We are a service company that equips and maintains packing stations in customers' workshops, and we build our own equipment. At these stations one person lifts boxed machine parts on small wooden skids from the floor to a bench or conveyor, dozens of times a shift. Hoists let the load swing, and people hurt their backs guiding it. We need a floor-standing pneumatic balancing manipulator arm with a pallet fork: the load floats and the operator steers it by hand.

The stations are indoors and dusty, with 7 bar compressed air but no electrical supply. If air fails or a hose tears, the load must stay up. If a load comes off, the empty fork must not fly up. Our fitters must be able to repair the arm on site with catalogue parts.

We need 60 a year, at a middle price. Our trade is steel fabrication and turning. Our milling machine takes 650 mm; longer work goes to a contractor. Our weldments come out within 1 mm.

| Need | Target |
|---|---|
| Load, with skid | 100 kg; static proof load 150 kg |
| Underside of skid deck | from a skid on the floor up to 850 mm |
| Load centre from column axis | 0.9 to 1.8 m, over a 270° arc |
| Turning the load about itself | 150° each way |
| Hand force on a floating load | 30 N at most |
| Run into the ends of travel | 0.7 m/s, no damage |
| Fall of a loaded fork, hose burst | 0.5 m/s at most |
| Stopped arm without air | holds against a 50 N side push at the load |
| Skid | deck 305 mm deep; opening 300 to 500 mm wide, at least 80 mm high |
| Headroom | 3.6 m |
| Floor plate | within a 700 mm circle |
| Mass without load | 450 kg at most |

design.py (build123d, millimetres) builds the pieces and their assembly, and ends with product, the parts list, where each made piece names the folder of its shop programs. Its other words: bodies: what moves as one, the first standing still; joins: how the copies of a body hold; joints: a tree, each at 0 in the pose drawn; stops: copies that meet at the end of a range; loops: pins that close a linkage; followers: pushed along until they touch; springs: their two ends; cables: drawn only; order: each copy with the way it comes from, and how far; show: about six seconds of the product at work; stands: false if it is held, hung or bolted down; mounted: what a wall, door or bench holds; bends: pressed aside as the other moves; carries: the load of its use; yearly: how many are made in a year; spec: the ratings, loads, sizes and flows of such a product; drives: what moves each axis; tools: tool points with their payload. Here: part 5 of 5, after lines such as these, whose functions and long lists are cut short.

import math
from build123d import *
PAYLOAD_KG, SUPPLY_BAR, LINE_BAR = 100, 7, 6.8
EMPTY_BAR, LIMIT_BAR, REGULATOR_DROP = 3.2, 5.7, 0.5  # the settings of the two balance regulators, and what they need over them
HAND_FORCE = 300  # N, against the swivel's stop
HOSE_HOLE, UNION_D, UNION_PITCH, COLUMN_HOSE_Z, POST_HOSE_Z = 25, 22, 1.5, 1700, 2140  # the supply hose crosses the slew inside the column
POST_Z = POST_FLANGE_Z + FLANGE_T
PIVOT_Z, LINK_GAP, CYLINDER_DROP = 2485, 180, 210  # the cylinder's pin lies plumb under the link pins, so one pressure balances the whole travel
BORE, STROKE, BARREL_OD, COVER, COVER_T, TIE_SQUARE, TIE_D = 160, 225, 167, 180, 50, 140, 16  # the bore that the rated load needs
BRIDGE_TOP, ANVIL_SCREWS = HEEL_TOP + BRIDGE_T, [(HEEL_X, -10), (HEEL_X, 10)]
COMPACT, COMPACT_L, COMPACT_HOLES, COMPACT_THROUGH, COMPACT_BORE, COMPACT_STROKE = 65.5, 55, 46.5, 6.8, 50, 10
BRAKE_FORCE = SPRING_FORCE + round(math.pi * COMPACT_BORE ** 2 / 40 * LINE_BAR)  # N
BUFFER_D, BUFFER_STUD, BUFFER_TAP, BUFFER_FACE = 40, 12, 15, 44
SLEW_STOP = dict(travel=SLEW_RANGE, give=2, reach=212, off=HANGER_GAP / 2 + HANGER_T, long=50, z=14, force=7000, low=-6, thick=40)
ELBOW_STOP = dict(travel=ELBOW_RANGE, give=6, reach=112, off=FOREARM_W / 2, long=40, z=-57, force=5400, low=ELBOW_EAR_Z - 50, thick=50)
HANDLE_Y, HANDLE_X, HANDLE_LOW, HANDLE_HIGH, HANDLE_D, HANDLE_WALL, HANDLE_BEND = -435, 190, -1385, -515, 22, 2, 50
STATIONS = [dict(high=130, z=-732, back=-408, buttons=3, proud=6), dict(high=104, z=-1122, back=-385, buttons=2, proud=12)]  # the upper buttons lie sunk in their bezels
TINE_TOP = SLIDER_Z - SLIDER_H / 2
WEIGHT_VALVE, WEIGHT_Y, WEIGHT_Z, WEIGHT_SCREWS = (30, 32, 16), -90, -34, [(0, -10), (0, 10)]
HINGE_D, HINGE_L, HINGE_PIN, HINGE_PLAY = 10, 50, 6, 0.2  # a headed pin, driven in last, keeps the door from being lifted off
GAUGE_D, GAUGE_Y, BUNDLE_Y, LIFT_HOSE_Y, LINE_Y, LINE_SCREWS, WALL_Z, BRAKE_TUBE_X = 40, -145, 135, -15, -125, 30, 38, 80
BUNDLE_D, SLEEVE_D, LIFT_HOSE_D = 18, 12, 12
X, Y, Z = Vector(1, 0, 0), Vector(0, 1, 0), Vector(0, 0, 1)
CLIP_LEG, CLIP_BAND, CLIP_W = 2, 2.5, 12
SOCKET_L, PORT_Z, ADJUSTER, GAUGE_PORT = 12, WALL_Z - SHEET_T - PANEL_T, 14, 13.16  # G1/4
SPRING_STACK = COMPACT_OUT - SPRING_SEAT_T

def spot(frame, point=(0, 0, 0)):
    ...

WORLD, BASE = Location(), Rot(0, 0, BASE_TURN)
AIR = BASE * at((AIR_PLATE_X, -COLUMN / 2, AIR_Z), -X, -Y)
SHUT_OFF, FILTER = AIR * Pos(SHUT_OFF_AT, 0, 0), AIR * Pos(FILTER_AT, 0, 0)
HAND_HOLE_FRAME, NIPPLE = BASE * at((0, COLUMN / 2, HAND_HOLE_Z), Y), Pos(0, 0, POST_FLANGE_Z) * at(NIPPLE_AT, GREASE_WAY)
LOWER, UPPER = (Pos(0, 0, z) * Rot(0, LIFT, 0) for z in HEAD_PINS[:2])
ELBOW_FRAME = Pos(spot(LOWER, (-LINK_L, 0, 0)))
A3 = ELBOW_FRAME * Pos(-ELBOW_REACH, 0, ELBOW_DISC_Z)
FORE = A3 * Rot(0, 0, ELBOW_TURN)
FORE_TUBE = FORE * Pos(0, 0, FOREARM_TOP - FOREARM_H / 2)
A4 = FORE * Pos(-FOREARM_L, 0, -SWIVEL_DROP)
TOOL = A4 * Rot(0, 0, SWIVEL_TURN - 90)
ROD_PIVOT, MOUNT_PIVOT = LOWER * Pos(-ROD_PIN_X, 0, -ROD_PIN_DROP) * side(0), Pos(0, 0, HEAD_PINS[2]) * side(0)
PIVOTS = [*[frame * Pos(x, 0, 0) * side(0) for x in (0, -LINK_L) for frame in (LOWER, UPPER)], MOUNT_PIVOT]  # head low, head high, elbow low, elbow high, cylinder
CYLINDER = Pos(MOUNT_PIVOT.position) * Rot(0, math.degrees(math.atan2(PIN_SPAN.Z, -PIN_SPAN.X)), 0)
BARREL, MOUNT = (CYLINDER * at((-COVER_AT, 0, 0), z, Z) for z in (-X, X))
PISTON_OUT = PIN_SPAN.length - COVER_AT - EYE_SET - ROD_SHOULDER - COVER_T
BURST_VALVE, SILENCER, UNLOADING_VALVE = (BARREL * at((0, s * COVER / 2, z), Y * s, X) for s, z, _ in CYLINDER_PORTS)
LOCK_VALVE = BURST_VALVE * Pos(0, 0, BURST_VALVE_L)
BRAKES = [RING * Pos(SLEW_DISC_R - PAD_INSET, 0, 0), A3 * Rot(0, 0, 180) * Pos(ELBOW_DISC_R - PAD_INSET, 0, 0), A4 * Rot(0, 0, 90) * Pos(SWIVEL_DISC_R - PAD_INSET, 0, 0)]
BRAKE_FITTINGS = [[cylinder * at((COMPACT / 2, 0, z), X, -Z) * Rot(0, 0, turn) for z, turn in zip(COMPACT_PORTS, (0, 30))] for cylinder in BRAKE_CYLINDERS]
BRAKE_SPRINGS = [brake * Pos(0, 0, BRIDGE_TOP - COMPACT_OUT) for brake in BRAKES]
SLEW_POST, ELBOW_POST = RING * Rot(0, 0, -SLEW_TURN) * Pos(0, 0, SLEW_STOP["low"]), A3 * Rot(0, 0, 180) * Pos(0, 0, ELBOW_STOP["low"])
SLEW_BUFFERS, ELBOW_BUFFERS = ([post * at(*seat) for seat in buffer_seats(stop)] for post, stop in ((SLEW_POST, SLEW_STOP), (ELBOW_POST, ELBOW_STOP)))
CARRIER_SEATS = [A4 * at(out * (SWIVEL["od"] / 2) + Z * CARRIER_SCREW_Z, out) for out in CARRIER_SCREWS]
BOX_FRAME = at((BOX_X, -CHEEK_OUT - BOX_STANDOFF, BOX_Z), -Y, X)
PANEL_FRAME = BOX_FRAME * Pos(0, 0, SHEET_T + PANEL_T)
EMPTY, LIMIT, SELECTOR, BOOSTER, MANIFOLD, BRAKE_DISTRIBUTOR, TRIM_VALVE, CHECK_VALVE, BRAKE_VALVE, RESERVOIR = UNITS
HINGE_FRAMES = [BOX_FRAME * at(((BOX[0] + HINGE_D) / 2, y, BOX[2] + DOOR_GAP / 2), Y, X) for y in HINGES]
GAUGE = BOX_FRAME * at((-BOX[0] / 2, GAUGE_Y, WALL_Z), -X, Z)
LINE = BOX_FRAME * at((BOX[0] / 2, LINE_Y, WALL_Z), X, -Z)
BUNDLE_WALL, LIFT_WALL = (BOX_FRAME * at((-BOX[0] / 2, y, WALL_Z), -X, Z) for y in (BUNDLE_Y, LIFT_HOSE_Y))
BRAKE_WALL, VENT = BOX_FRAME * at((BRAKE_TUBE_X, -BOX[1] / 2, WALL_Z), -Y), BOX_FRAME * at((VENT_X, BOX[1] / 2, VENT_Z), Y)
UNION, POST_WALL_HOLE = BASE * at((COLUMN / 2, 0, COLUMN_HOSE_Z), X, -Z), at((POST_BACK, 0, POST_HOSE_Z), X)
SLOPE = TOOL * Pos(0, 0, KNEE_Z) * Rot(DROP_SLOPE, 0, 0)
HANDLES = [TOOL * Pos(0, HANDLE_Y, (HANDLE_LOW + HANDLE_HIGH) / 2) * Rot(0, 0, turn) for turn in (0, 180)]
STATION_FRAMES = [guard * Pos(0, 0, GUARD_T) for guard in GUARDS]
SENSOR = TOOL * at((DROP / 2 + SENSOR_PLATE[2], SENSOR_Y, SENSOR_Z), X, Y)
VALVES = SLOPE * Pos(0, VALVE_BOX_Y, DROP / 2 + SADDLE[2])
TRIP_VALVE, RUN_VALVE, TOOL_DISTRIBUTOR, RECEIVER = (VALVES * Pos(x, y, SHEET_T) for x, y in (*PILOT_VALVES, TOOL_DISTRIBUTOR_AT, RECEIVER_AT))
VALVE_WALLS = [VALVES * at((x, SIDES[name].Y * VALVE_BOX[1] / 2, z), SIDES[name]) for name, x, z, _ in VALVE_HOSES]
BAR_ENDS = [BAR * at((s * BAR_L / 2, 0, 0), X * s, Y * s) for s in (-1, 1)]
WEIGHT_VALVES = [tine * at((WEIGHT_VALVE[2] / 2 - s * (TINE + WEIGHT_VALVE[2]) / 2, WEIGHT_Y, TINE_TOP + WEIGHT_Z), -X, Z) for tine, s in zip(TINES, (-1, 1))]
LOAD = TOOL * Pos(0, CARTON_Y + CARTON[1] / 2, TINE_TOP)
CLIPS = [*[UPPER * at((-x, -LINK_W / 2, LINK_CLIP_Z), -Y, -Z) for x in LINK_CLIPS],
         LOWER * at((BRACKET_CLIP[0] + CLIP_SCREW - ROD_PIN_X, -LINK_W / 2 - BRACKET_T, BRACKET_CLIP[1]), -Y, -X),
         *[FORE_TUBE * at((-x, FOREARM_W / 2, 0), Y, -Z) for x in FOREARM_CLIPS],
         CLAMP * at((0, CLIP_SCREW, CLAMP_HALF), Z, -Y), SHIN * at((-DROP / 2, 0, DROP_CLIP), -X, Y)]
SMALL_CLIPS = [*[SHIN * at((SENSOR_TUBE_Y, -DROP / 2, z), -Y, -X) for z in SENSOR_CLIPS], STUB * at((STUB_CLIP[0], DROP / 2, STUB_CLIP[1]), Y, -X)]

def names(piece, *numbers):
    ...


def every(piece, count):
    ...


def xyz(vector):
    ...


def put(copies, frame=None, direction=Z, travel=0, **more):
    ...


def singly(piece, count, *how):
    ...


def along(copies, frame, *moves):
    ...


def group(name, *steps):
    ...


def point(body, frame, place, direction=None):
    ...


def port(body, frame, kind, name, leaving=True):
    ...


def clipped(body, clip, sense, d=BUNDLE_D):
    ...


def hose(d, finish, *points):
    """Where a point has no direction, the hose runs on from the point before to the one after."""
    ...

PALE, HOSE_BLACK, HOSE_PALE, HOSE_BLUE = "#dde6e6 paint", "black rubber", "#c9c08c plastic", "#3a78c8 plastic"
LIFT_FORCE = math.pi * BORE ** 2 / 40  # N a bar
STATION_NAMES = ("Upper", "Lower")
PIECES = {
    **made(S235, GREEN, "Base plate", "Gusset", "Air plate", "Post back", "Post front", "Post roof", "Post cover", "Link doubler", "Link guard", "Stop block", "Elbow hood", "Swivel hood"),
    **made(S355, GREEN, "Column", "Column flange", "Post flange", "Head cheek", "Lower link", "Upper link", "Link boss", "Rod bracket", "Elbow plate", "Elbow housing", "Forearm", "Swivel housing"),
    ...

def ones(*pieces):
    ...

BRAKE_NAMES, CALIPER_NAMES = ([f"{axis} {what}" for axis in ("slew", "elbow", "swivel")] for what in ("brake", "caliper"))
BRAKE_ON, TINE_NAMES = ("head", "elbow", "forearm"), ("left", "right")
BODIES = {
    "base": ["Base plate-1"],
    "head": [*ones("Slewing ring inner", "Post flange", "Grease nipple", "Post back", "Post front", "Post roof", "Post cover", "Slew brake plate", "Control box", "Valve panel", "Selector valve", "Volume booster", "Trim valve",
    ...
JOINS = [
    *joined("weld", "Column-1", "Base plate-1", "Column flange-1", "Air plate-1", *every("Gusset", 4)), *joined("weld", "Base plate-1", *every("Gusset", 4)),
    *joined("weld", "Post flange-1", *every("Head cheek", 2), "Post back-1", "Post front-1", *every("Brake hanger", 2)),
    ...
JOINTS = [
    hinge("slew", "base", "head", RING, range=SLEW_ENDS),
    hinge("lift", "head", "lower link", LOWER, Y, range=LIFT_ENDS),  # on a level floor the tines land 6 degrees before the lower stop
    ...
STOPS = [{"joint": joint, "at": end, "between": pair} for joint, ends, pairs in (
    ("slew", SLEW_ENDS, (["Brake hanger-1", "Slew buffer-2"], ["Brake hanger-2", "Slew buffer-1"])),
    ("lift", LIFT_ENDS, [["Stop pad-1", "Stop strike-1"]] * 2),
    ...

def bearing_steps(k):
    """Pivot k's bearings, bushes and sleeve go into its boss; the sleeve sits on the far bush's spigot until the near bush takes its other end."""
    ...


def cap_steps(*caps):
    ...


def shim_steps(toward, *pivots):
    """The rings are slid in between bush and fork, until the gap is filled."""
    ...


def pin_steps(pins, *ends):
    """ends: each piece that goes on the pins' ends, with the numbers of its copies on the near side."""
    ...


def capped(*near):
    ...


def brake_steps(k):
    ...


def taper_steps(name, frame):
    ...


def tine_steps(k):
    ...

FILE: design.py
def buffer_steps(name, seats):
    return [put(f"{name} buffer-{k}", seat, Z, BUFFER_TAP) for k, seat in enumerate(seats, 1)]


# Column, head, links and forearm are too long for the mill: they go out, with elbow and cylinder mount, to a horizontal boring mill, which cuts all the seats of each in one clamping.
# Each weldment is welded, machined and painted before anything is pressed, glued or screwed to it; the steps leave that pause out
ORDER = [
    put("Base plate-1"), put("Column-1", WORLD, Z, 50), *[put(f"Gusset-{k + 1}", BASE * Rot(0, 0, 45 + 90 * k), X + Z, 50) for k in range(4)],
    put("Column flange-1", WORLD, Z, 30), put("Air plate-1", AIR, X, 30), put("Slew dog-1", SLEW_POST, -X, 30), put("Slew buffer post-1", WORLD, Z, 20), *buffer_steps("Slew", SLEW_BUFFERS),
    put("Hand hole plug-1", HAND_HOLE_FRAME, Z, 15), put(every("Levelling screw", 4), WORLD, Z, 25),
    *[put(every(piece, 6), WORLD, Z, 50) for piece in ("Anchor stud", "Anchor washer", "Anchor nut")], put("Supply union-1", UNION, Z, 30), put("Slew disc-1", WORLD, Z, 20),
    group("head", put("Post flange-1"), put("Post back-1", WORLD, Z, 20), put("Head cheek-1", WORLD, -Y, 100), put("Head cheek-2", WORLD, Y, 100), put("Post front-1", WORLD, -X, 100), put("Post roof-1", WORLD, Z, 20),
          put(every("Brake hanger", 2), WORLD, X, 40), put("Slew brake plate-1", WORLD, X, 100), put("Grease nipple-1", NIPPLE, Z, 10), put("Supply grommet-1", WORLD, X, 15),
          put(["Slewing ring inner-1", "Slewing ring outer-1"], WORLD, -Z, 50), put(every("Ring screw", 12), WORLD, -Z, 45)),
    put("@head", WORLD, Z, 60), *singly("Slew bolt", 8, WORLD, -Z, 60), *brake_steps(1),
    group("lower link", put("Lower link-1"), put("Link boss-1", LOWER, X, 60), put("Link boss-3", LOWER, -X, 60), *cap_steps(1, 2, 3, 4), put(ones("Rod bracket"), WORLD, -Y, 20), put("Rod bracket-2", WORLD, Y, 20),
          put("Link doubler-1", WORLD, -Y, 20), put("Link doubler-2", WORLD, Y, 20), put("Doubler screw-1", WORLD, -Y, 15), put("Doubler screw-2", WORLD, Y, 15), put("Link guard-1", WORLD, Y, 20),
          put("Stop block-1", LOWER, Z, 20), put("Stop pad-1", LOWER, Z, 20), *bearing_steps(1), *bearing_steps(3)),
    group("upper link", put("Upper link-1"), put("Link boss-2", UPPER, X, 60), put("Link boss-4", UPPER, -X, 60), *cap_steps(5, 6, 7, 8), put("Stop strike-1", UPPER, -Z, 20), *bearing_steps(2), *bearing_steps(4)),
    put("@lower link", LOWER, -X, 140), put("@upper link", UPPER, -X, 140), *shim_steps(-X, 1, 2), *pin_steps(names("Pivot pin", 1, 2), *capped(1, 3)),
    group("mount", put("Mount plate-1"), put("Mount lug-1", MOUNT, Z, 20), put("Link boss-5", WORLD, -Y, 90), *bearing_steps(5)),
    group("cylinder", put(["Lift cylinder body-1", "Lift cylinder rod-1"]), put("@mount", MOUNT, Z, 20), put(every("Mount screw", 4), MOUNT, Z, 40), put("Jam nut-1", BARREL, Z, 80),
          put(["Rod eye-1", "Rod eye ball-1"], BARREL, Z, 60), put("Eye spacer-1", WORLD, -Y, 20), put("Eye spacer-2", WORLD, Y, 20), put("Hose burst valve-1", WORLD, -Y, 15), put("Lock valve-1", WORLD, -Y, 15), put("Silencer-1", WORLD, -Y, 15),
          put("Unloading valve-1", WORLD, Y, 15)),
    along("@cylinder", CYLINDER, X * -120, Z * -180), *shim_steps(-X, 5), *pin_steps("Pivot pin-5", ("Pin plate", [1]), ("Pin bolt", [9])), *shim_steps(-Z, 6), *pin_steps("Rod pin-1", ("Pin plate", [3]), ("Pin bolt", [11])),
    along("Post cover-1", WORLD, X * -5, Z * -110), put(every("Post cover screw", 4), WORLD, -X, 15),
    group("elbow", put("Elbow housing-1"), put("Elbow brake plate-1", WORLD, -X, 40), put("Elbow plate-1", WORLD, -Y, 20), put("Elbow plate-2", WORLD, Y, 20),
          put("Buffer bar-1", WORLD, -Z, 20), put("Elbow buffer post-1", WORLD, -Z, 20), *taper_steps("Elbow", A3)),
    put("@elbow", WORLD, -X, 130), *shim_steps(X, 3, 4), *pin_steps(names("Pivot pin", 3, 4), *capped(5, 7)),
    group("forearm", put("Forearm-1"), put("Elbow spindle-1", FORE, X, 60), put("Swivel housing-1", FORE, -X, 60),
          put("Elbow disc-1", WORLD, Z, 200), put(every("Disc screw", 6), WORLD, Z, 15), *taper_steps("Swivel", A4)),
    put("@forearm", WORLD, -Z, 220), put("Elbow tab washer-1", WORLD, Z, 25), put("Elbow locknut-1", WORLD, Z, 25), put("Elbow hood-1", WORLD, Z, 30), put(every("Hood screw", 3), WORLD, Z, 15),
    *brake_steps(2), *buffer_steps("Elbow", ELBOW_BUFFERS),
    put("Upper clamp plate-1", WORLD, Z, 20), put("Lower clamp plate-1", WORLD, -Z, 20), put(every("Clamp bolt", 4), WORLD, -Z, 135), put(every("Clamp nut", 4), WORLD, Z, 25),
    group("carrier", put("Brake carrier-1"), put("Swivel brake plate-1", BRAKES[2], X, 30)), put("@carrier", WORLD, -Z, 40), *[put(f"Carrier screw-{k}", seat, Z, 15) for k, seat in enumerate(CARRIER_SEATS, 1)],
    *[step for k, handle in enumerate(HANDLES, 1) for step in (group(f"rail {k}", put(f"Inner rail-{k}"), put(names("Rail lug", 2 * k - 1, 2 * k), handle, -X, 20)),
                                                             group(f"handle {k}", put(f"Handle loop-{k}"), put(f"@rail {k}", handle, -X, 170)))],
    group("handle frame", put("Handle spine-1"), put(every("Spine sleeve", 4), TOOL, -Y, 30), put("@handle 1", TOOL, X, 30), put("@handle 2", TOOL, -X, 30), put(ones("Upper guard", "Lower guard"), TOOL, X, 20)),
    group("drop arm", put("Drop tube-1"), put("Arm flange-1", WORLD, -Z, 20), put("Drop slope-1", SLOPE, Y, 60), put("Drop neck-1", WORLD, Z, 60), put("Swivel spindle-1", WORLD, Z, 20), put("Swivel dog-1", TOOL, X, 30),
          put("Sensor plate-1", TOOL, X, 20), put(every("Handle stay", 2), TOOL, -Y, 30), put(every("Saddle", 2), SLOPE, Z, 20), put(every("Saddle bar", 2), TOOL, X, 100), put(every("Saddle bolt", 4), SLOPE, -Z, 80),
          put("Valve tray-1", SLOPE, Z, 30), put(every("Tray screw", 4), SLOPE, Z, 15), put(ones("Trip valve", "Run valve", "Tool distributor", "Air receiver"), SLOPE, Z, 130),
          put([*every("Valve screw", 6), *every("Receiver screw", 2)], SLOPE, Z, 50),
          *singly("Valve nut", 8, SLOPE, -Z, 10), *[put(copy, wall, Z, 8) for copy, wall in zip([*names("Bundle grommet", 2, 3), "Hose grommet-2", "Blind grommet-2"], VALVE_WALLS)],
          put("Valve cover-1", SLOPE, Z, 130), put(names("Cover screw", 1, 2), TOOL, X, 12), put(names("Cover screw", 3, 4), TOOL, -X, 12), put("Blind grommet-1", TOOL, X, 8),
          put("Swivel disc-1", WORLD, Z, 330), put(names("Disc screw", range(7, 13)), WORLD, Z, 15)),
    put("@drop arm", WORLD, -Z, 330), put("Swivel tab washer-1", WORLD, Z, 25), put("Swivel locknut-1", WORLD, Z, 25), put("Swivel hood-1", WORLD, Z, 30), put(names("Hood screw", 4, 5, 6), WORLD, Z, 15), *brake_steps(3),
    put("@handle frame", TOOL, -Y, 60), put(every("Stay screw", 4), TOOL, -Y, 45), put("Spine cover-1", TOOL, -Y, 15), put("Spine cover screw-1", TOOL, -Y, 15), tine_steps(1), tine_steps(2),
    group("fork", put("Crossbar-1"), put("Bar plug-1", TOOL, -X, 20), put("Bar plug-2", TOOL, X, 20), put("Foot plate-1", WORLD, Z, 20), put("Foot plate-2", TOOL, -Y, 20), put("Fork stub-1", WORLD, Z, 20), put("Fork flange-1", WORLD, Z, 20),
          *[step for k, end in enumerate(BAR_ENDS, 1) for step in (put(f"@tine {k}", end, Z, 220), put(f"End stop-{k}", end, Z, 20), put(names("End screw", 2 * k - 1, 2 * k), end, Z, 25),
                                                                   put([f"Star knob-{k}", f"Knob stud-{k}"], TOOL, -Y, 35), put([f"Index plunger body-{k}", f"Index plunger pin-{k}"], WORLD, Z, 30))]),
    put("@fork", WORLD, -Z, 40), *singly("Tool screw", 4, WORLD, -Z, 40),
    put(ones("Load sensor valve", "Load sensor paddle"), TOOL, X, 30), put(every("Sensor screw", 2), TOOL, X, 30),
    *[put([f"{name} station-1", f"{name} stop button-1", *every(f"{name} button", s["buttons"] - 1)], TOOL, -Y, 80) for name, s in zip(STATION_NAMES, STATIONS)], put(every("Station screw", 4), TOOL, Y, 15), put([*every("Grip wrap", 4), *every("Spine wrap", 2)], in_place="wound"),
    group("box", put("Control box-1"), put(every("Lock strike", 2), BOX_FRAME, Z, 20), put(every("Box hinge barrel", 2), BOX_FRAME, X, 20), put(["Bundle grommet-1", "Hose grommet-1"], BOX_FRAME, -X, 8),
          put("Tube grommet-1", BRAKE_WALL, Z, 8), put("Box vent-1", VENT, Z, 8), put(ones("Line regulator", "Line regulator knob"), LINE, Z, 20), put(every("Line screw", 2), LINE, -Z, 15)),
    put(every("Box spacer", 4), BOX_FRAME, Z, 20), put("@box", BOX_FRAME, Z, 40),
    group("lift valves", put("Volume booster-1"), put("Port joiner-1", BOX_FRAME, X, 15), put("Air manifold-1", BOX_FRAME, X, 15)),
    group("panel", put("Valve panel-1"), put("@lift valves", BOX_FRAME, Z, 20), put([*every("Balance regulator", 2), *ones("Selector valve", "Trim valve", "Pilot reservoir", "Non-return valve", "Brake valve", "Brake distributor")], BOX_FRAME, Z, 20),
          put([*every("Unit screw", 10), *every("Short unit screw", 8), *every("Reservoir screw", 2)], BOX_FRAME, Z, 60)),
    put("@panel", BOX_FRAME, Z, 100), put(every("Box screw", 4), BOX_FRAME, Z, 80), put("Pressure gauge-1", GAUGE, Z, 45), along("Gauge nut-1", GAUGE, Z * -36, X * 70),
    group("door", put("Box door-1"), put(every("Door hinge barrel", 2), BOX_FRAME, X, 20), *[put([f"Lock barrel-{k}", f"Lock plug-{k}"], BOX_FRAME, Z, 35) for k in (1, 2)],
          put(every("Lock nut", 2), BOX_FRAME, -Z, 30), put(every("Lock cam", 2), BOX_FRAME, -Z, 10)),
    along("@door", BOX_FRAME, Y * 20, Z * 60), *[put(f"Hinge pin-{k}", frame, Z, HINGE_L + 5) for k, frame in enumerate(HINGE_FRAMES, 1)],
    group("air set", put("Shut-off valve-1"), put("Long port joiner-1", AIR, X, 15), put(ones("Filter regulator", "Filter knob", "Filter gauge"), AIR, X, 15)), put("@air set", AIR, Z, 30), put(every("Air unit screw", 4), AIR, -Z, 20),
    *[step for k, (name, clip) in enumerate(zip([*every("Bundle clip", 7), *every("Tube clip", 3)], CLIPS + SMALL_CLIPS), 1) for step in (along(name, clip, Z * 15, X * 120) if k == 7 else put(name, clip, Z, 15), put(f"Clip screw-{k}", clip, Z, 12))],
    along("Skid-1", TOOL, Z * 20, Y * 400), put("Carton-1", TOOL, Y, 400), put(every("Strap", 2), in_place="tied"),
]

# No electric supply. Air at 7 bar: shut-off valve, filter regulator, up the column and through the slewing ring to the line regulator (6.8 bar), the non-return valve and the manifold.
# Lift: the air shut in the pilot reservoir pilots the booster, so a sagging supply changes nothing, and the non-return valve lets none flow back; the gauge reads the booster's pressure.
#   The booster feeds the cap end through the lift hose, the lock valve and the hose burst valve. The rod end breathes through the silencer.
#   The hose burst valve sits in the cylinder's port and shuts only on air leaving it, at 0.3 m/s of a fully loaded fork and 0.47 m/s of an empty one; it has no bleed.
# Balance: while the upper station's top button is held, the trim valve fills the reservoir from the limit regulator (5.7 bar; 100 kg floats at 5.5); its bottom button bleeds it into the empty regulator (3.2 bar).
#   Either way it changes by 0.4 bar, or 170 N at the fork, a second, and stays where the button is let go: any load is taken up until it floats, and put down by the operator alone.
#   These buttons have air only from the run line.
# Empty fork: air receiver, paddle valve and both weight valves in series, which pass air only when nothing touches the paddle and neither treadle bears weight anywhere from heel to lip.
#   This signal turns the selector from the trim valve to the empty regulator, and opens the unloading valve on the cylinder's own side of the lock, which lets it down to 3.4 bar and no further.
#   So a load that is lost or taken off takes its lift with it, running or stopped; the receiver keeps air for that when the supply is gone. A torn signal tube drops nothing.
# Run and stop: tool distributor, trip valve, the latching stop of each station in series, run valve, brake distributor, the rod ends of the three brake cylinders, and the pilots of lock valve and brake valve.
#   The run valve holds itself on this air only. A stop, a line under 6.2 bar, a torn tube or, through the run valve's bleed, a kinked one lets it fall:
#   the lock valve shuts the air in the lift cylinder, the springs apply the brakes, and the brake valve puts the manifold's air behind their pistons. Only the lower station's run button frees them again.
# Tubes that share a sleeve are drawn up to its ends and branches only
BUNDLE_END, SWIVEL_BRANCH = point("head", BUNDLE_WALL, (0, 0, -14), (0, 0, 1)), point("forearm", A4, (15, 62, 275), (-1, 0.2, -0.8))
VALVE_ENTRY, VALVE_EXIT, SENSOR_EXIT = (point("tool", wall, (0, 0, -10), (0, 0, s)) for wall, s in zip(VALVE_WALLS, (-1, 1, 1)))
HANDLE_LOOP_LOW, HANDLE_LOOP_TOP = point("tool", TOOL, (-14, -362, -850), (0, -1, 0)), point("tool", TOOL, (-23, -440, -615), (0, -0.1, 1))

SENSOR_END = point("tool", SENSOR, (-14, 62, 10), (0.7, -1, 0))
FORK_BRANCH = point("tool", SMALL_CLIPS[2], (0, -12, SLEEVE_D / 2 + CLIP_BAND), (0, -1, 0))
LIFT_LOOP = [("head", (-150, -130, 2568), None), ("lower link", (-255, -128, 2603), (-1, 0, 0)), ("lower link", (-352, -132, 2480), (0, 0, -1)), ("cylinder", (-345, -140, 2362), None)]


def in_box(place, direction=None):
    return point("head", PANEL_FRAME, place, direction)


def in_tray(place, direction=None):
    return point("tool", VALVES, place, direction)


def from_brakes(name):
    return port("head", BRAKE_DISTRIBUTOR, "brakes", name)


def from_clamp(name):
    return port("head", BRAKE_VALVE, "clamp", name)


def to_brake(k, line):
    """line: 0 clamps, 1 frees."""
    return port(CALIPER_NAMES[k], BRAKE_FITTINGS[k][line], "brake", "in", False)


def over_brake(k, line, high):
    return point(CALIPER_NAMES[k], BRAKES[k], (COMPACT / 2 + 10, -18 * line, BRIDGE_TOP + COMPACT_L + high), (0, 0, -1))


def from_supply(name):
    return port("tool", TOOL_DISTRIBUTOR, "supply", name)


HOSES = [
    # supply
    hose(14, HOSE_PALE, point("base", WORLD, (835, -130, 577)), point("base", WORLD, (630, -130, 680)), point("base", WORLD, (400, -130, 834)), point("base", WORLD, (200, -125, 1000)), port("base", SHUT_OFF, "shut-off", "in", False)),
    hose(12, HOSE_PALE, port("base", FILTER, "filter", "out"), point("base", FILTER, (-12, 58, 114), (-0.35, 1, 0)), point("base", WORLD, (145, -70, 1470), (0, 0.3, 1)), port("base", UNION, "union", "in", False)),
    hose(12, HOSE_BLACK, port("base", UNION, "union", "out"), point("base", WORLD, (0, 0, COLUMN_HOSE_Z + 60), (0, 0, 1)), point("head", WORLD, (0, 0, POST_Z + 70), (0, 0, 1)), point("head", POST_WALL_HOLE, (0, 0, -4), (0, 0, 1)),
         point("head", WORLD, (214, -90, 2220)), point("head", WORLD, (256, -130, 2376), (0, 0, 1)), port("head", LINE, "line", "in", False)),
    hose(12, HOSE_BLUE, port("head", LINE, "line", "out"), port("head", CHECK_VALVE, "check", "in", False)),
    hose(12, HOSE_BLUE, port("head", CHECK_VALVE, "check", "out"), port("head", MANIFOLD, "manifold", "in", False)),
    # balance
    hose(6, HOSE_BLUE, port("head", MANIFOLD, "manifold", "empty"), in_box((55, 95, 26), (0, 1, 0)), port("head", EMPTY, "regulator", "in", False)),
    hose(6, HOSE_BLUE, port("head", MANIFOLD, "manifold", "limit"), in_box((50, 8, 13), (0, 1, 0.2)), port("head", LIMIT, "regulator", "in", False)),
    hose(4, HOSE_BLUE, port("head", EMPTY, "regulator", "out"), port("head", SELECTOR, "selector", "empty", False)),
    hose(4, HOSE_BLUE, port("head", LIMIT, "regulator", "out"), in_box((-56, 12, 14), (0, -1, -0.4)), in_box((-55, -15, 9), (0, -1, 0)), port("head", TRIM_VALVE, "trim", "limit", False)),
    hose(4, HOSE_BLUE, port("head", SELECTOR, "selector", "empty on"), port("head", TRIM_VALVE, "trim", "empty", False)),
    hose(4, HOSE_BLUE, port("head", TRIM_VALVE, "trim", "out"), port("head", SELECTOR, "selector", "trim", False)),
    hose(4, HOSE_BLUE, port("head", SELECTOR, "selector", "out"), in_box((-57, 5, 45), (0, -1, 0.1)), in_box((-53, -55, 46), (0.2, -1, 0)), in_box((-30, -73, 44), (1, -0.2, -0.1)), port("head", RESERVOIR, "reservoir", "in", False)),
    hose(4, HOSE_BLUE, port("head", RESERVOIR, "reservoir", "out"), port("head", BOOSTER, "booster", "pilot", False)),
    hose(4, HOSE_BLUE, port("head", BOOSTER, "booster", "gauge"), in_box((-42, -105, PORT_Z), (0, -1, 0)), in_box((-43, -128, PORT_Z), (-0.2, -1, 0)), port("head", GAUGE, "gauge", "in", False)),
    hose(LIFT_HOSE_D, HOSE_BLACK, port("head", BOOSTER, "booster", "out"), point("head", LIFT_WALL, (-2, 0, 0), (0, 0, 1)), *[point(body, WORLD, *rest) for body, *rest in LIFT_LOOP],
         point("cylinder", LOCK_VALVE, (0, 100, 26), (0, -1, 0)), port("cylinder", LOCK_VALVE, "lock", "in", False)),
    hose(4, HOSE_BLACK, from_brakes("lock"), in_box((58, 88, 68), (-0.5, -1, 0)), in_box((10, 12, 64), (-1, -0.5, 0)), in_box((-50, -14, 56), (-1, -0.2, -0.3)), point("head", LIFT_WALL, (5.5, -2.5, 0), (0, 0, 1)),
         *[point(body, Pos(0, -8, 0), *rest) for body, *rest in LIFT_LOOP], point("cylinder", LOCK_VALVE, (0, 100, 35), (0, -1, 0)), port("cylinder", LOCK_VALVE, "lock", "pilot", False)),
    hose(4, HOSE_BLACK, port("head", SELECTOR, "selector", "pilot on"), in_box((-66, 55, 62), (0, -1, 0)), in_box((-70, 4, 52), (-0.3, -1, -0.4)), point("head", LIFT_WALL, (5.5, 2.5, 0), (0, 0, 1)),
         *[point(body, Pos(0, 8, 0), *rest) for body, *rest in LIFT_LOOP[:3]], point("cylinder", BARREL, (96, -92, 195), (-0.3, 1, -0.2)), point("cylinder", BARREL, (87, 0, 170), (0, 1, -0.2)),
         point("cylinder", BARREL, (80, 86, 140), (-0.5, 1, -0.4)), point("cylinder", UNLOADING_VALVE, (8, -62, 40), (-0.4, 1, 0.1)), port("cylinder", UNLOADING_VALVE, "unload", "pilot", False)),
    hose(4, HOSE_BLUE, port("head", MANIFOLD, "manifold", "clamp"), in_box((60, -40, 77), (0.4, 1, 0)), port("head", BRAKE_VALVE, "clamp", "in", False)),
    hose(4, HOSE_BLUE, from_brakes("clamp"), in_box((74, 68, 64), (0, -1, 0)), port("head", BRAKE_VALVE, "clamp", "pilot", False)),
    # the main bundle: supply to the tool; the up, down, empty-fork and run signals back; a tube that frees each of the two outer brakes, and one that clamps both
    hose(6, HOSE_BLUE, port("head", MANIFOLD, "manifold", "tool"), in_box((44, 70, 57), (-0.3, 1, 0.1)), in_box((-12, BUNDLE_Y - 22, 60), (-1, 0.4, 0)), BUNDLE_END),
    hose(4, HOSE_BLUE, port("head", SELECTOR, "selector", "pilot"), BUNDLE_END),
    *[hose(4, HOSE_BLUE, port("head", TRIM_VALVE, "trim", name), in_box((x, -25, z), (0, 1, 0.1)), in_box((x, 100, 44), (0.1, 1, -0.1)), BUNDLE_END) for name, x, z in (("up", -80, 47), ("down", -75, 43))],
    hose(4, HOSE_BLUE, from_clamp("arm"), in_box((58, 52, 72), (-0.6, 1, 0)), in_box((-12, 104, 68), (-1, 0.5, -0.1)), BUNDLE_END),
    *[hose(4, HOSE_BLUE, from_brakes(name), in_box((52, y, 65), (-1, 0, 0.05)), in_box((-15, y, 62), (-1, 0, -0.2)), BUNDLE_END) for name, y in (("in", 147), ("elbow", 136), ("swivel", 125))],
    hose(BUNDLE_D, HOSE_BLACK, BUNDLE_END, point("head", BUNDLE_WALL, (0, 0, 8), (0, 0, 1)), point("upper link", WORLD, (-215, -135, 2718), (-1, 0.2, 0)),
         clipped("upper link", CLIPS[0], -1), clipped("upper link", CLIPS[1], -1), point("upper link", LOWER, (-785, -110, 90)), clipped("lower link", CLIPS[2], 1),
         point("lower link", WORLD, (-828, -75, 2250)), point("lower link", WORLD, (-890, -70, 2125)), point("elbow", WORLD, (-1005, -50, 2072), (-1, 0.2, 0)),
         point("forearm", WORLD, (-1120, 5, 2150)), point("forearm", FORE_TUBE, (-20, 72, -95)), point("forearm", FORE_TUBE, (-130, 48, -8)),
         clipped("forearm", CLIPS[3], 1), clipped("forearm", CLIPS[4], 1), point("forearm", FORE_TUBE, (-730, 40, 55)), clipped("forearm", CLIPS[5], -1),
         point("forearm", FORE_TUBE, (-910, 20, 70), (-1, 0.25, 0)), SWIVEL_BRANCH, point("forearm", A4, (-52, 38, 190)), point("forearm", A4, (-66, -8, 95)),
         point("tool", TOOL, (105, -55, 5)), point("tool", TOOL, (90, 5, -100)), point("tool", TOOL, (50, 45, -172)),
         point("tool", TOOL, (-10, 76, -196)), point("tool", TOOL, (-68, 82, -174)), point("tool", TOOL, (-96, 52, -120)), point("tool", TOOL, (-88, -8, -88)),
         point("tool", VALVE_WALLS[0], (0, 0, 0), (0, 0, -1)), VALVE_ENTRY),
    # brakes
    *[hose(4, HOSE_BLACK, start, in_box((88, y, 66), (0, -1, 0.05)), in_box((86, -140, 56 + 4 * line), (0, -1, 0)), point("head", BRAKE_WALL, (0, 3 * line - 1.5, 0), (0, 0, 1)),
           point("head", WORLD, (138, 4 * line - 92, 2200)), over_brake(0, line, 40), to_brake(0, line)) for line, (start, y) in enumerate(((from_clamp("slew"), -18), (from_brakes("slew"), 70)))],
    *[hose(4, HOSE_BLACK, clipped("upper link", CLIPS[0], -1), point("upper link", UPPER, (-480, -46, z), (-1, 0, 0)), point("upper link", UPPER, (-900, -46, z + 4), (-1, 0, 0)),
           point("elbow", ELBOW_FRAME, (-10, -46, z + 188), (-1, 0, 0)), point("elbow", ELBOW_FRAME, (-195, -20, z + 106)), over_brake(1, line, 32), to_brake(1, line)) for line, z in enumerate((44, 48))],
    *[hose(4, HOSE_BLACK, SWIVEL_BRANCH, point("forearm", A4, (-10 - 6 * line, 100, 205)), over_brake(2, line, 32), to_brake(2, line)) for line in (0, 1)],
    # in the valve box
    hose(6, HOSE_BLUE, VALVE_ENTRY, in_tray((-45, 50, 84), (1, -0.3, 0)), in_tray((16, 24, 76), (1, 0, -0.1)), port("tool", TOOL_DISTRIBUTOR, "supply", "in", False)),
    hose(4, HOSE_BLUE, from_supply("trip"), in_tray((56, 26, 68), (0.3, 1, 0)), in_tray((64, 68, 52), (0.2, 0.5, -1)), port("tool", TRIP_VALVE, "trip", "in", False)),
    hose(4, HOSE_BLUE, from_supply("receiver"), in_tray((24, -8, 66), (-1, 1, 0)), in_tray((-6, 21, 44), (-1, 0.3, -0.5)), port("tool", RECEIVER, "receiver", "in", False)),
    hose(4, HOSE_BLUE, port("tool", RECEIVER, "receiver", "out"), in_tray((0, -44, 34), (1, -0.7, 0)), SENSOR_EXIT),
    hose(4, HOSE_BLUE, VALVE_ENTRY, in_tray((-50, 64, 78), (1, 0, -0.1)), in_tray((80, 80, 38), (1, 0, -0.4)), port("tool", RUN_VALVE, "run", "out", False)),
    *[hose(4, HOSE_BLUE, port("tool", valve, kind, name), point("tool", valve, (-20, y, z), (-1, 0.1, 0.5)), in_tray((12, y + 8, z + 26), (-1, 0, 0.4)), VALVE_EXIT)
      for valve, kind, name, y, z in ((TRIP_VALVE, "trip", "out", -64, 34), (RUN_VALVE, "run", "set", -70, 34), (RUN_VALVE, "run", "in", -70, 24))],
    hose(4, HOSE_BLUE, port("tool", RUN_VALVE, "run", "buttons"), in_tray((84, -18, 72), (-1, -0.8, 0)), in_tray((14, -50, 70), (-1, -0.6, -0.2)), VALVE_EXIT),
    # straight through it: the empty-fork signal, and the up and down buttons
    hose(4, HOSE_BLUE, VALVE_ENTRY, in_tray((-52, 48, 76), (1, -0.6, -0.2)), in_tray((-8, -10, 54), (0.4, -1, -0.4)), SENSOR_EXIT),
    *[hose(4, HOSE_BLUE, VALVE_ENTRY, in_tray((x, 0, 78), (0.5, -1, -0.1)), VALVE_EXIT) for x in (-48, -42)],
    # six tubes down to the handle frame: the holding line out and back, the run button's signal, the run line, up and down; and two to the paddle valve and the fork
    hose(BUNDLE_D, HOSE_BLACK, VALVE_EXIT, point("tool", VALVE_WALLS[1], (0, 0, 4), (0, 0, 1)), point("tool", TOOL, (-8, -318, -325), (0, 0.15, -1)), clipped("tool", CLIPS[6], 1),
         point("tool", TOOL, (-6, -291, -779), (0, 0, -1)), point("tool", TOOL, (-9, -312, -829), (0, -1, -1)), HANDLE_LOOP_LOW,
         point("tool", TOOL, (-20, -412, -829), (0, -1, 1)), point("tool", TOOL, (-24, -433, -779), (0, 0, 1)), HANDLE_LOOP_TOP),
    hose(SLEEVE_D, HOSE_BLACK, HANDLE_LOOP_TOP, point("tool", TOOL, (-30, -467, -515), (0, 0, 1)), point("tool", TOOL, (0, -435, -470), (1, 1, 0)), point("tool", TOOL, (31, -403, -515), (0.1, 0, -1)),
         point("tool", TOOL, (46, -418, -595), (0, -0.2, -1)), port("tool", STATION_FRAMES[0], "upper", "lines", False)),
    hose(SLEEVE_D, HOSE_BLACK, HANDLE_LOOP_LOW, point("tool", TOOL, (18, -414, -872), (0.5, -0.6, -1)), point("tool", TOOL, (30, -426, -975), (0, 0, -1)), port("tool", STATION_FRAMES[1], "lower", "lines", False)),
    hose(SLEEVE_D, HOSE_BLACK, SENSOR_EXIT, point("tool", VALVE_WALLS[2], (0, 0, 2), (0, 0, 1)), point("tool", TOOL, (16, -300, -345), (0, 0.2, -1)),
         point("tool", TOOL, (22, -290, -600), (0, 0, -1)), point("tool", TOOL, (34, -284, -890)), *[clipped("tool", clip, 1, SLEEVE_D) for clip in SMALL_CLIPS[:2]], SENSOR_END),
    *[hose(4, HOSE_BLACK, SENSOR_END, port("tool", SENSOR, "sensor", name, False)) for name in ("in", "out")],
    hose(SLEEVE_D, HOSE_BLACK, SENSOR_END, point("tool", TOOL, (69, -222, -1335), (0.1, 0.3, -1)), point("tool", TOOL, (62, -204, -1440), (-0.4, 0.1, -1)), clipped("tool", SMALL_CLIPS[2], -1, SLEEVE_D), FORK_BRANCH),
    # an S of slack lets each tine slide; the left valve's outlet runs on to the right one's inlet
    *[hose(4, HOSE_BLACK, FORK_BRANCH, *[point(body, TOOL, (s * x, y, TINE_TOP + z), (s * u, 0, w)) for body, x, z, u, w in (("tool", 10, 28, 0, -1), ("tool", 38, 0, 1, 0), (f"{side} tine", 88, 62, 1, 0), (f"{side} tine", 116, 20, 0, -1))],
           point(f"{side} tine", TOOL, (s * 118, -160, TINE_TOP + WEIGHT_Z + rise), (s * 0.2, 1, 0)), port(f"{side} tine", valve, "weight", name, False))
      for side, s, valve in zip(TINE_NAMES, (-1, 1), WEIGHT_VALVES) for name, y, rise in (("in", -204, -7), ("out", -198, 7))],
]
LIFT_MOMENT = round(LIFT_FORCE * LIMIT_BAR * CYLINDER_DROP / 1000)

product = {
    "name": "Pneumatic balancing manipulator, 100 kg",
    "yearly": 60,
    "pieces": PIECES,
    "bodies": BODIES,
    "joins": JOINS,
    "joints": JOINTS,
    "stops": STOPS,
    "bends": [["Slew buffer-1", "Brake hanger-2"], ["Slew buffer-2", "Brake hanger-1"], *[[copy, "Forearm-1"] for copy in every("Elbow buffer", 2)]],
    "followers": [{"joint": f"{name} weight valve", "between": [f"Weight plunger-{k}", f"Treadle-{k}"], "toward": -1} for k, name in enumerate(TINE_NAMES, 1)],
    "springs": [{"copy": f"Brake spring-{k + 1}", "from": [CALIPER_NAMES[k], xyz(spot(seat, (0, 0, SPRING_STACK)))], "to": [BRAKE_NAMES[k], xyz(seat.position)]} for k, seat in enumerate(BRAKE_SPRINGS)],
    "loops": [{"between": ["upper link", "elbow"], "at": xyz(PIVOTS[3].position), "axis": [0, 1, 0]}, {"between": ["piston", "lower link"], "at": xyz(ROD_PIVOT.position), "axis": [0, 1, 0]}],
    "drives": [{"joint": "lift", "by": ["Lift cylinder body-1", "Lift cylinder rod-1"], "rated": LIFT_MOMENT, "peak": LIFT_MOMENT, "speed": 20},
               *[{"joint": name, "by": [f"Brake cylinder-{k}", f"Brake rod-{k}"], "rated": BRAKE_FORCE, "peak": BRAKE_FORCE, "speed": 20} for k, name in enumerate(BRAKE_NAMES, 1)]],
    "tools": [{"on": "Crossbar-1", "at": xyz(LOAD.position), "payload_kg": PAYLOAD_KG}],
    "carries": [{"on": every("Tine", 2), "newtons": round(9.81 * PAYLOAD_KG)}],
    "cables": HOSES,
    "order": ORDER,
    "show": [{"move": {"lift": -23}, "seconds": 1.2}, {"move": {"lift": 18, "elbow": -30}, "seconds": 1.5}, {"move": {"slew": -90, "elbow": -70, "swivel": 90}, "seconds": 2},
             {"move": {"lift": -15}, "seconds": 1}, {"move": {"slew": 0, "lift": 0, "elbow": 0, "swivel": 0}, "seconds": 2}],
    "stands": False,
    "mounted": ["Base plate-1", *every("Anchor stud", 6)],
    "spec": {"grams": 395000,
             "loads": [{"in": "Lift cylinder body-1", "bar": SUPPLY_BAR},
                       *[{"joint": joint, "newton_metres": round(stop["force"] * stop["reach"] / 1000)} for joint, stop in (("slew", SLEW_STOP), ("elbow", ELBOW_STOP))],  # the rated load swung into the buffers
                       {"joint": "swivel", "newton_metres": round(-HAND_FORCE * HANDLE_Y / 1000)}],
             "flows": [{"of": "air", "bar": SUPPLY_BAR, "in": xyz(spot(LOCK_VALVE, (0, 27, 24))), "out": xyz(spot(BARREL, (0, 0, COVER_T + PISTON_OUT / 2))), "bore": 8}]},
}
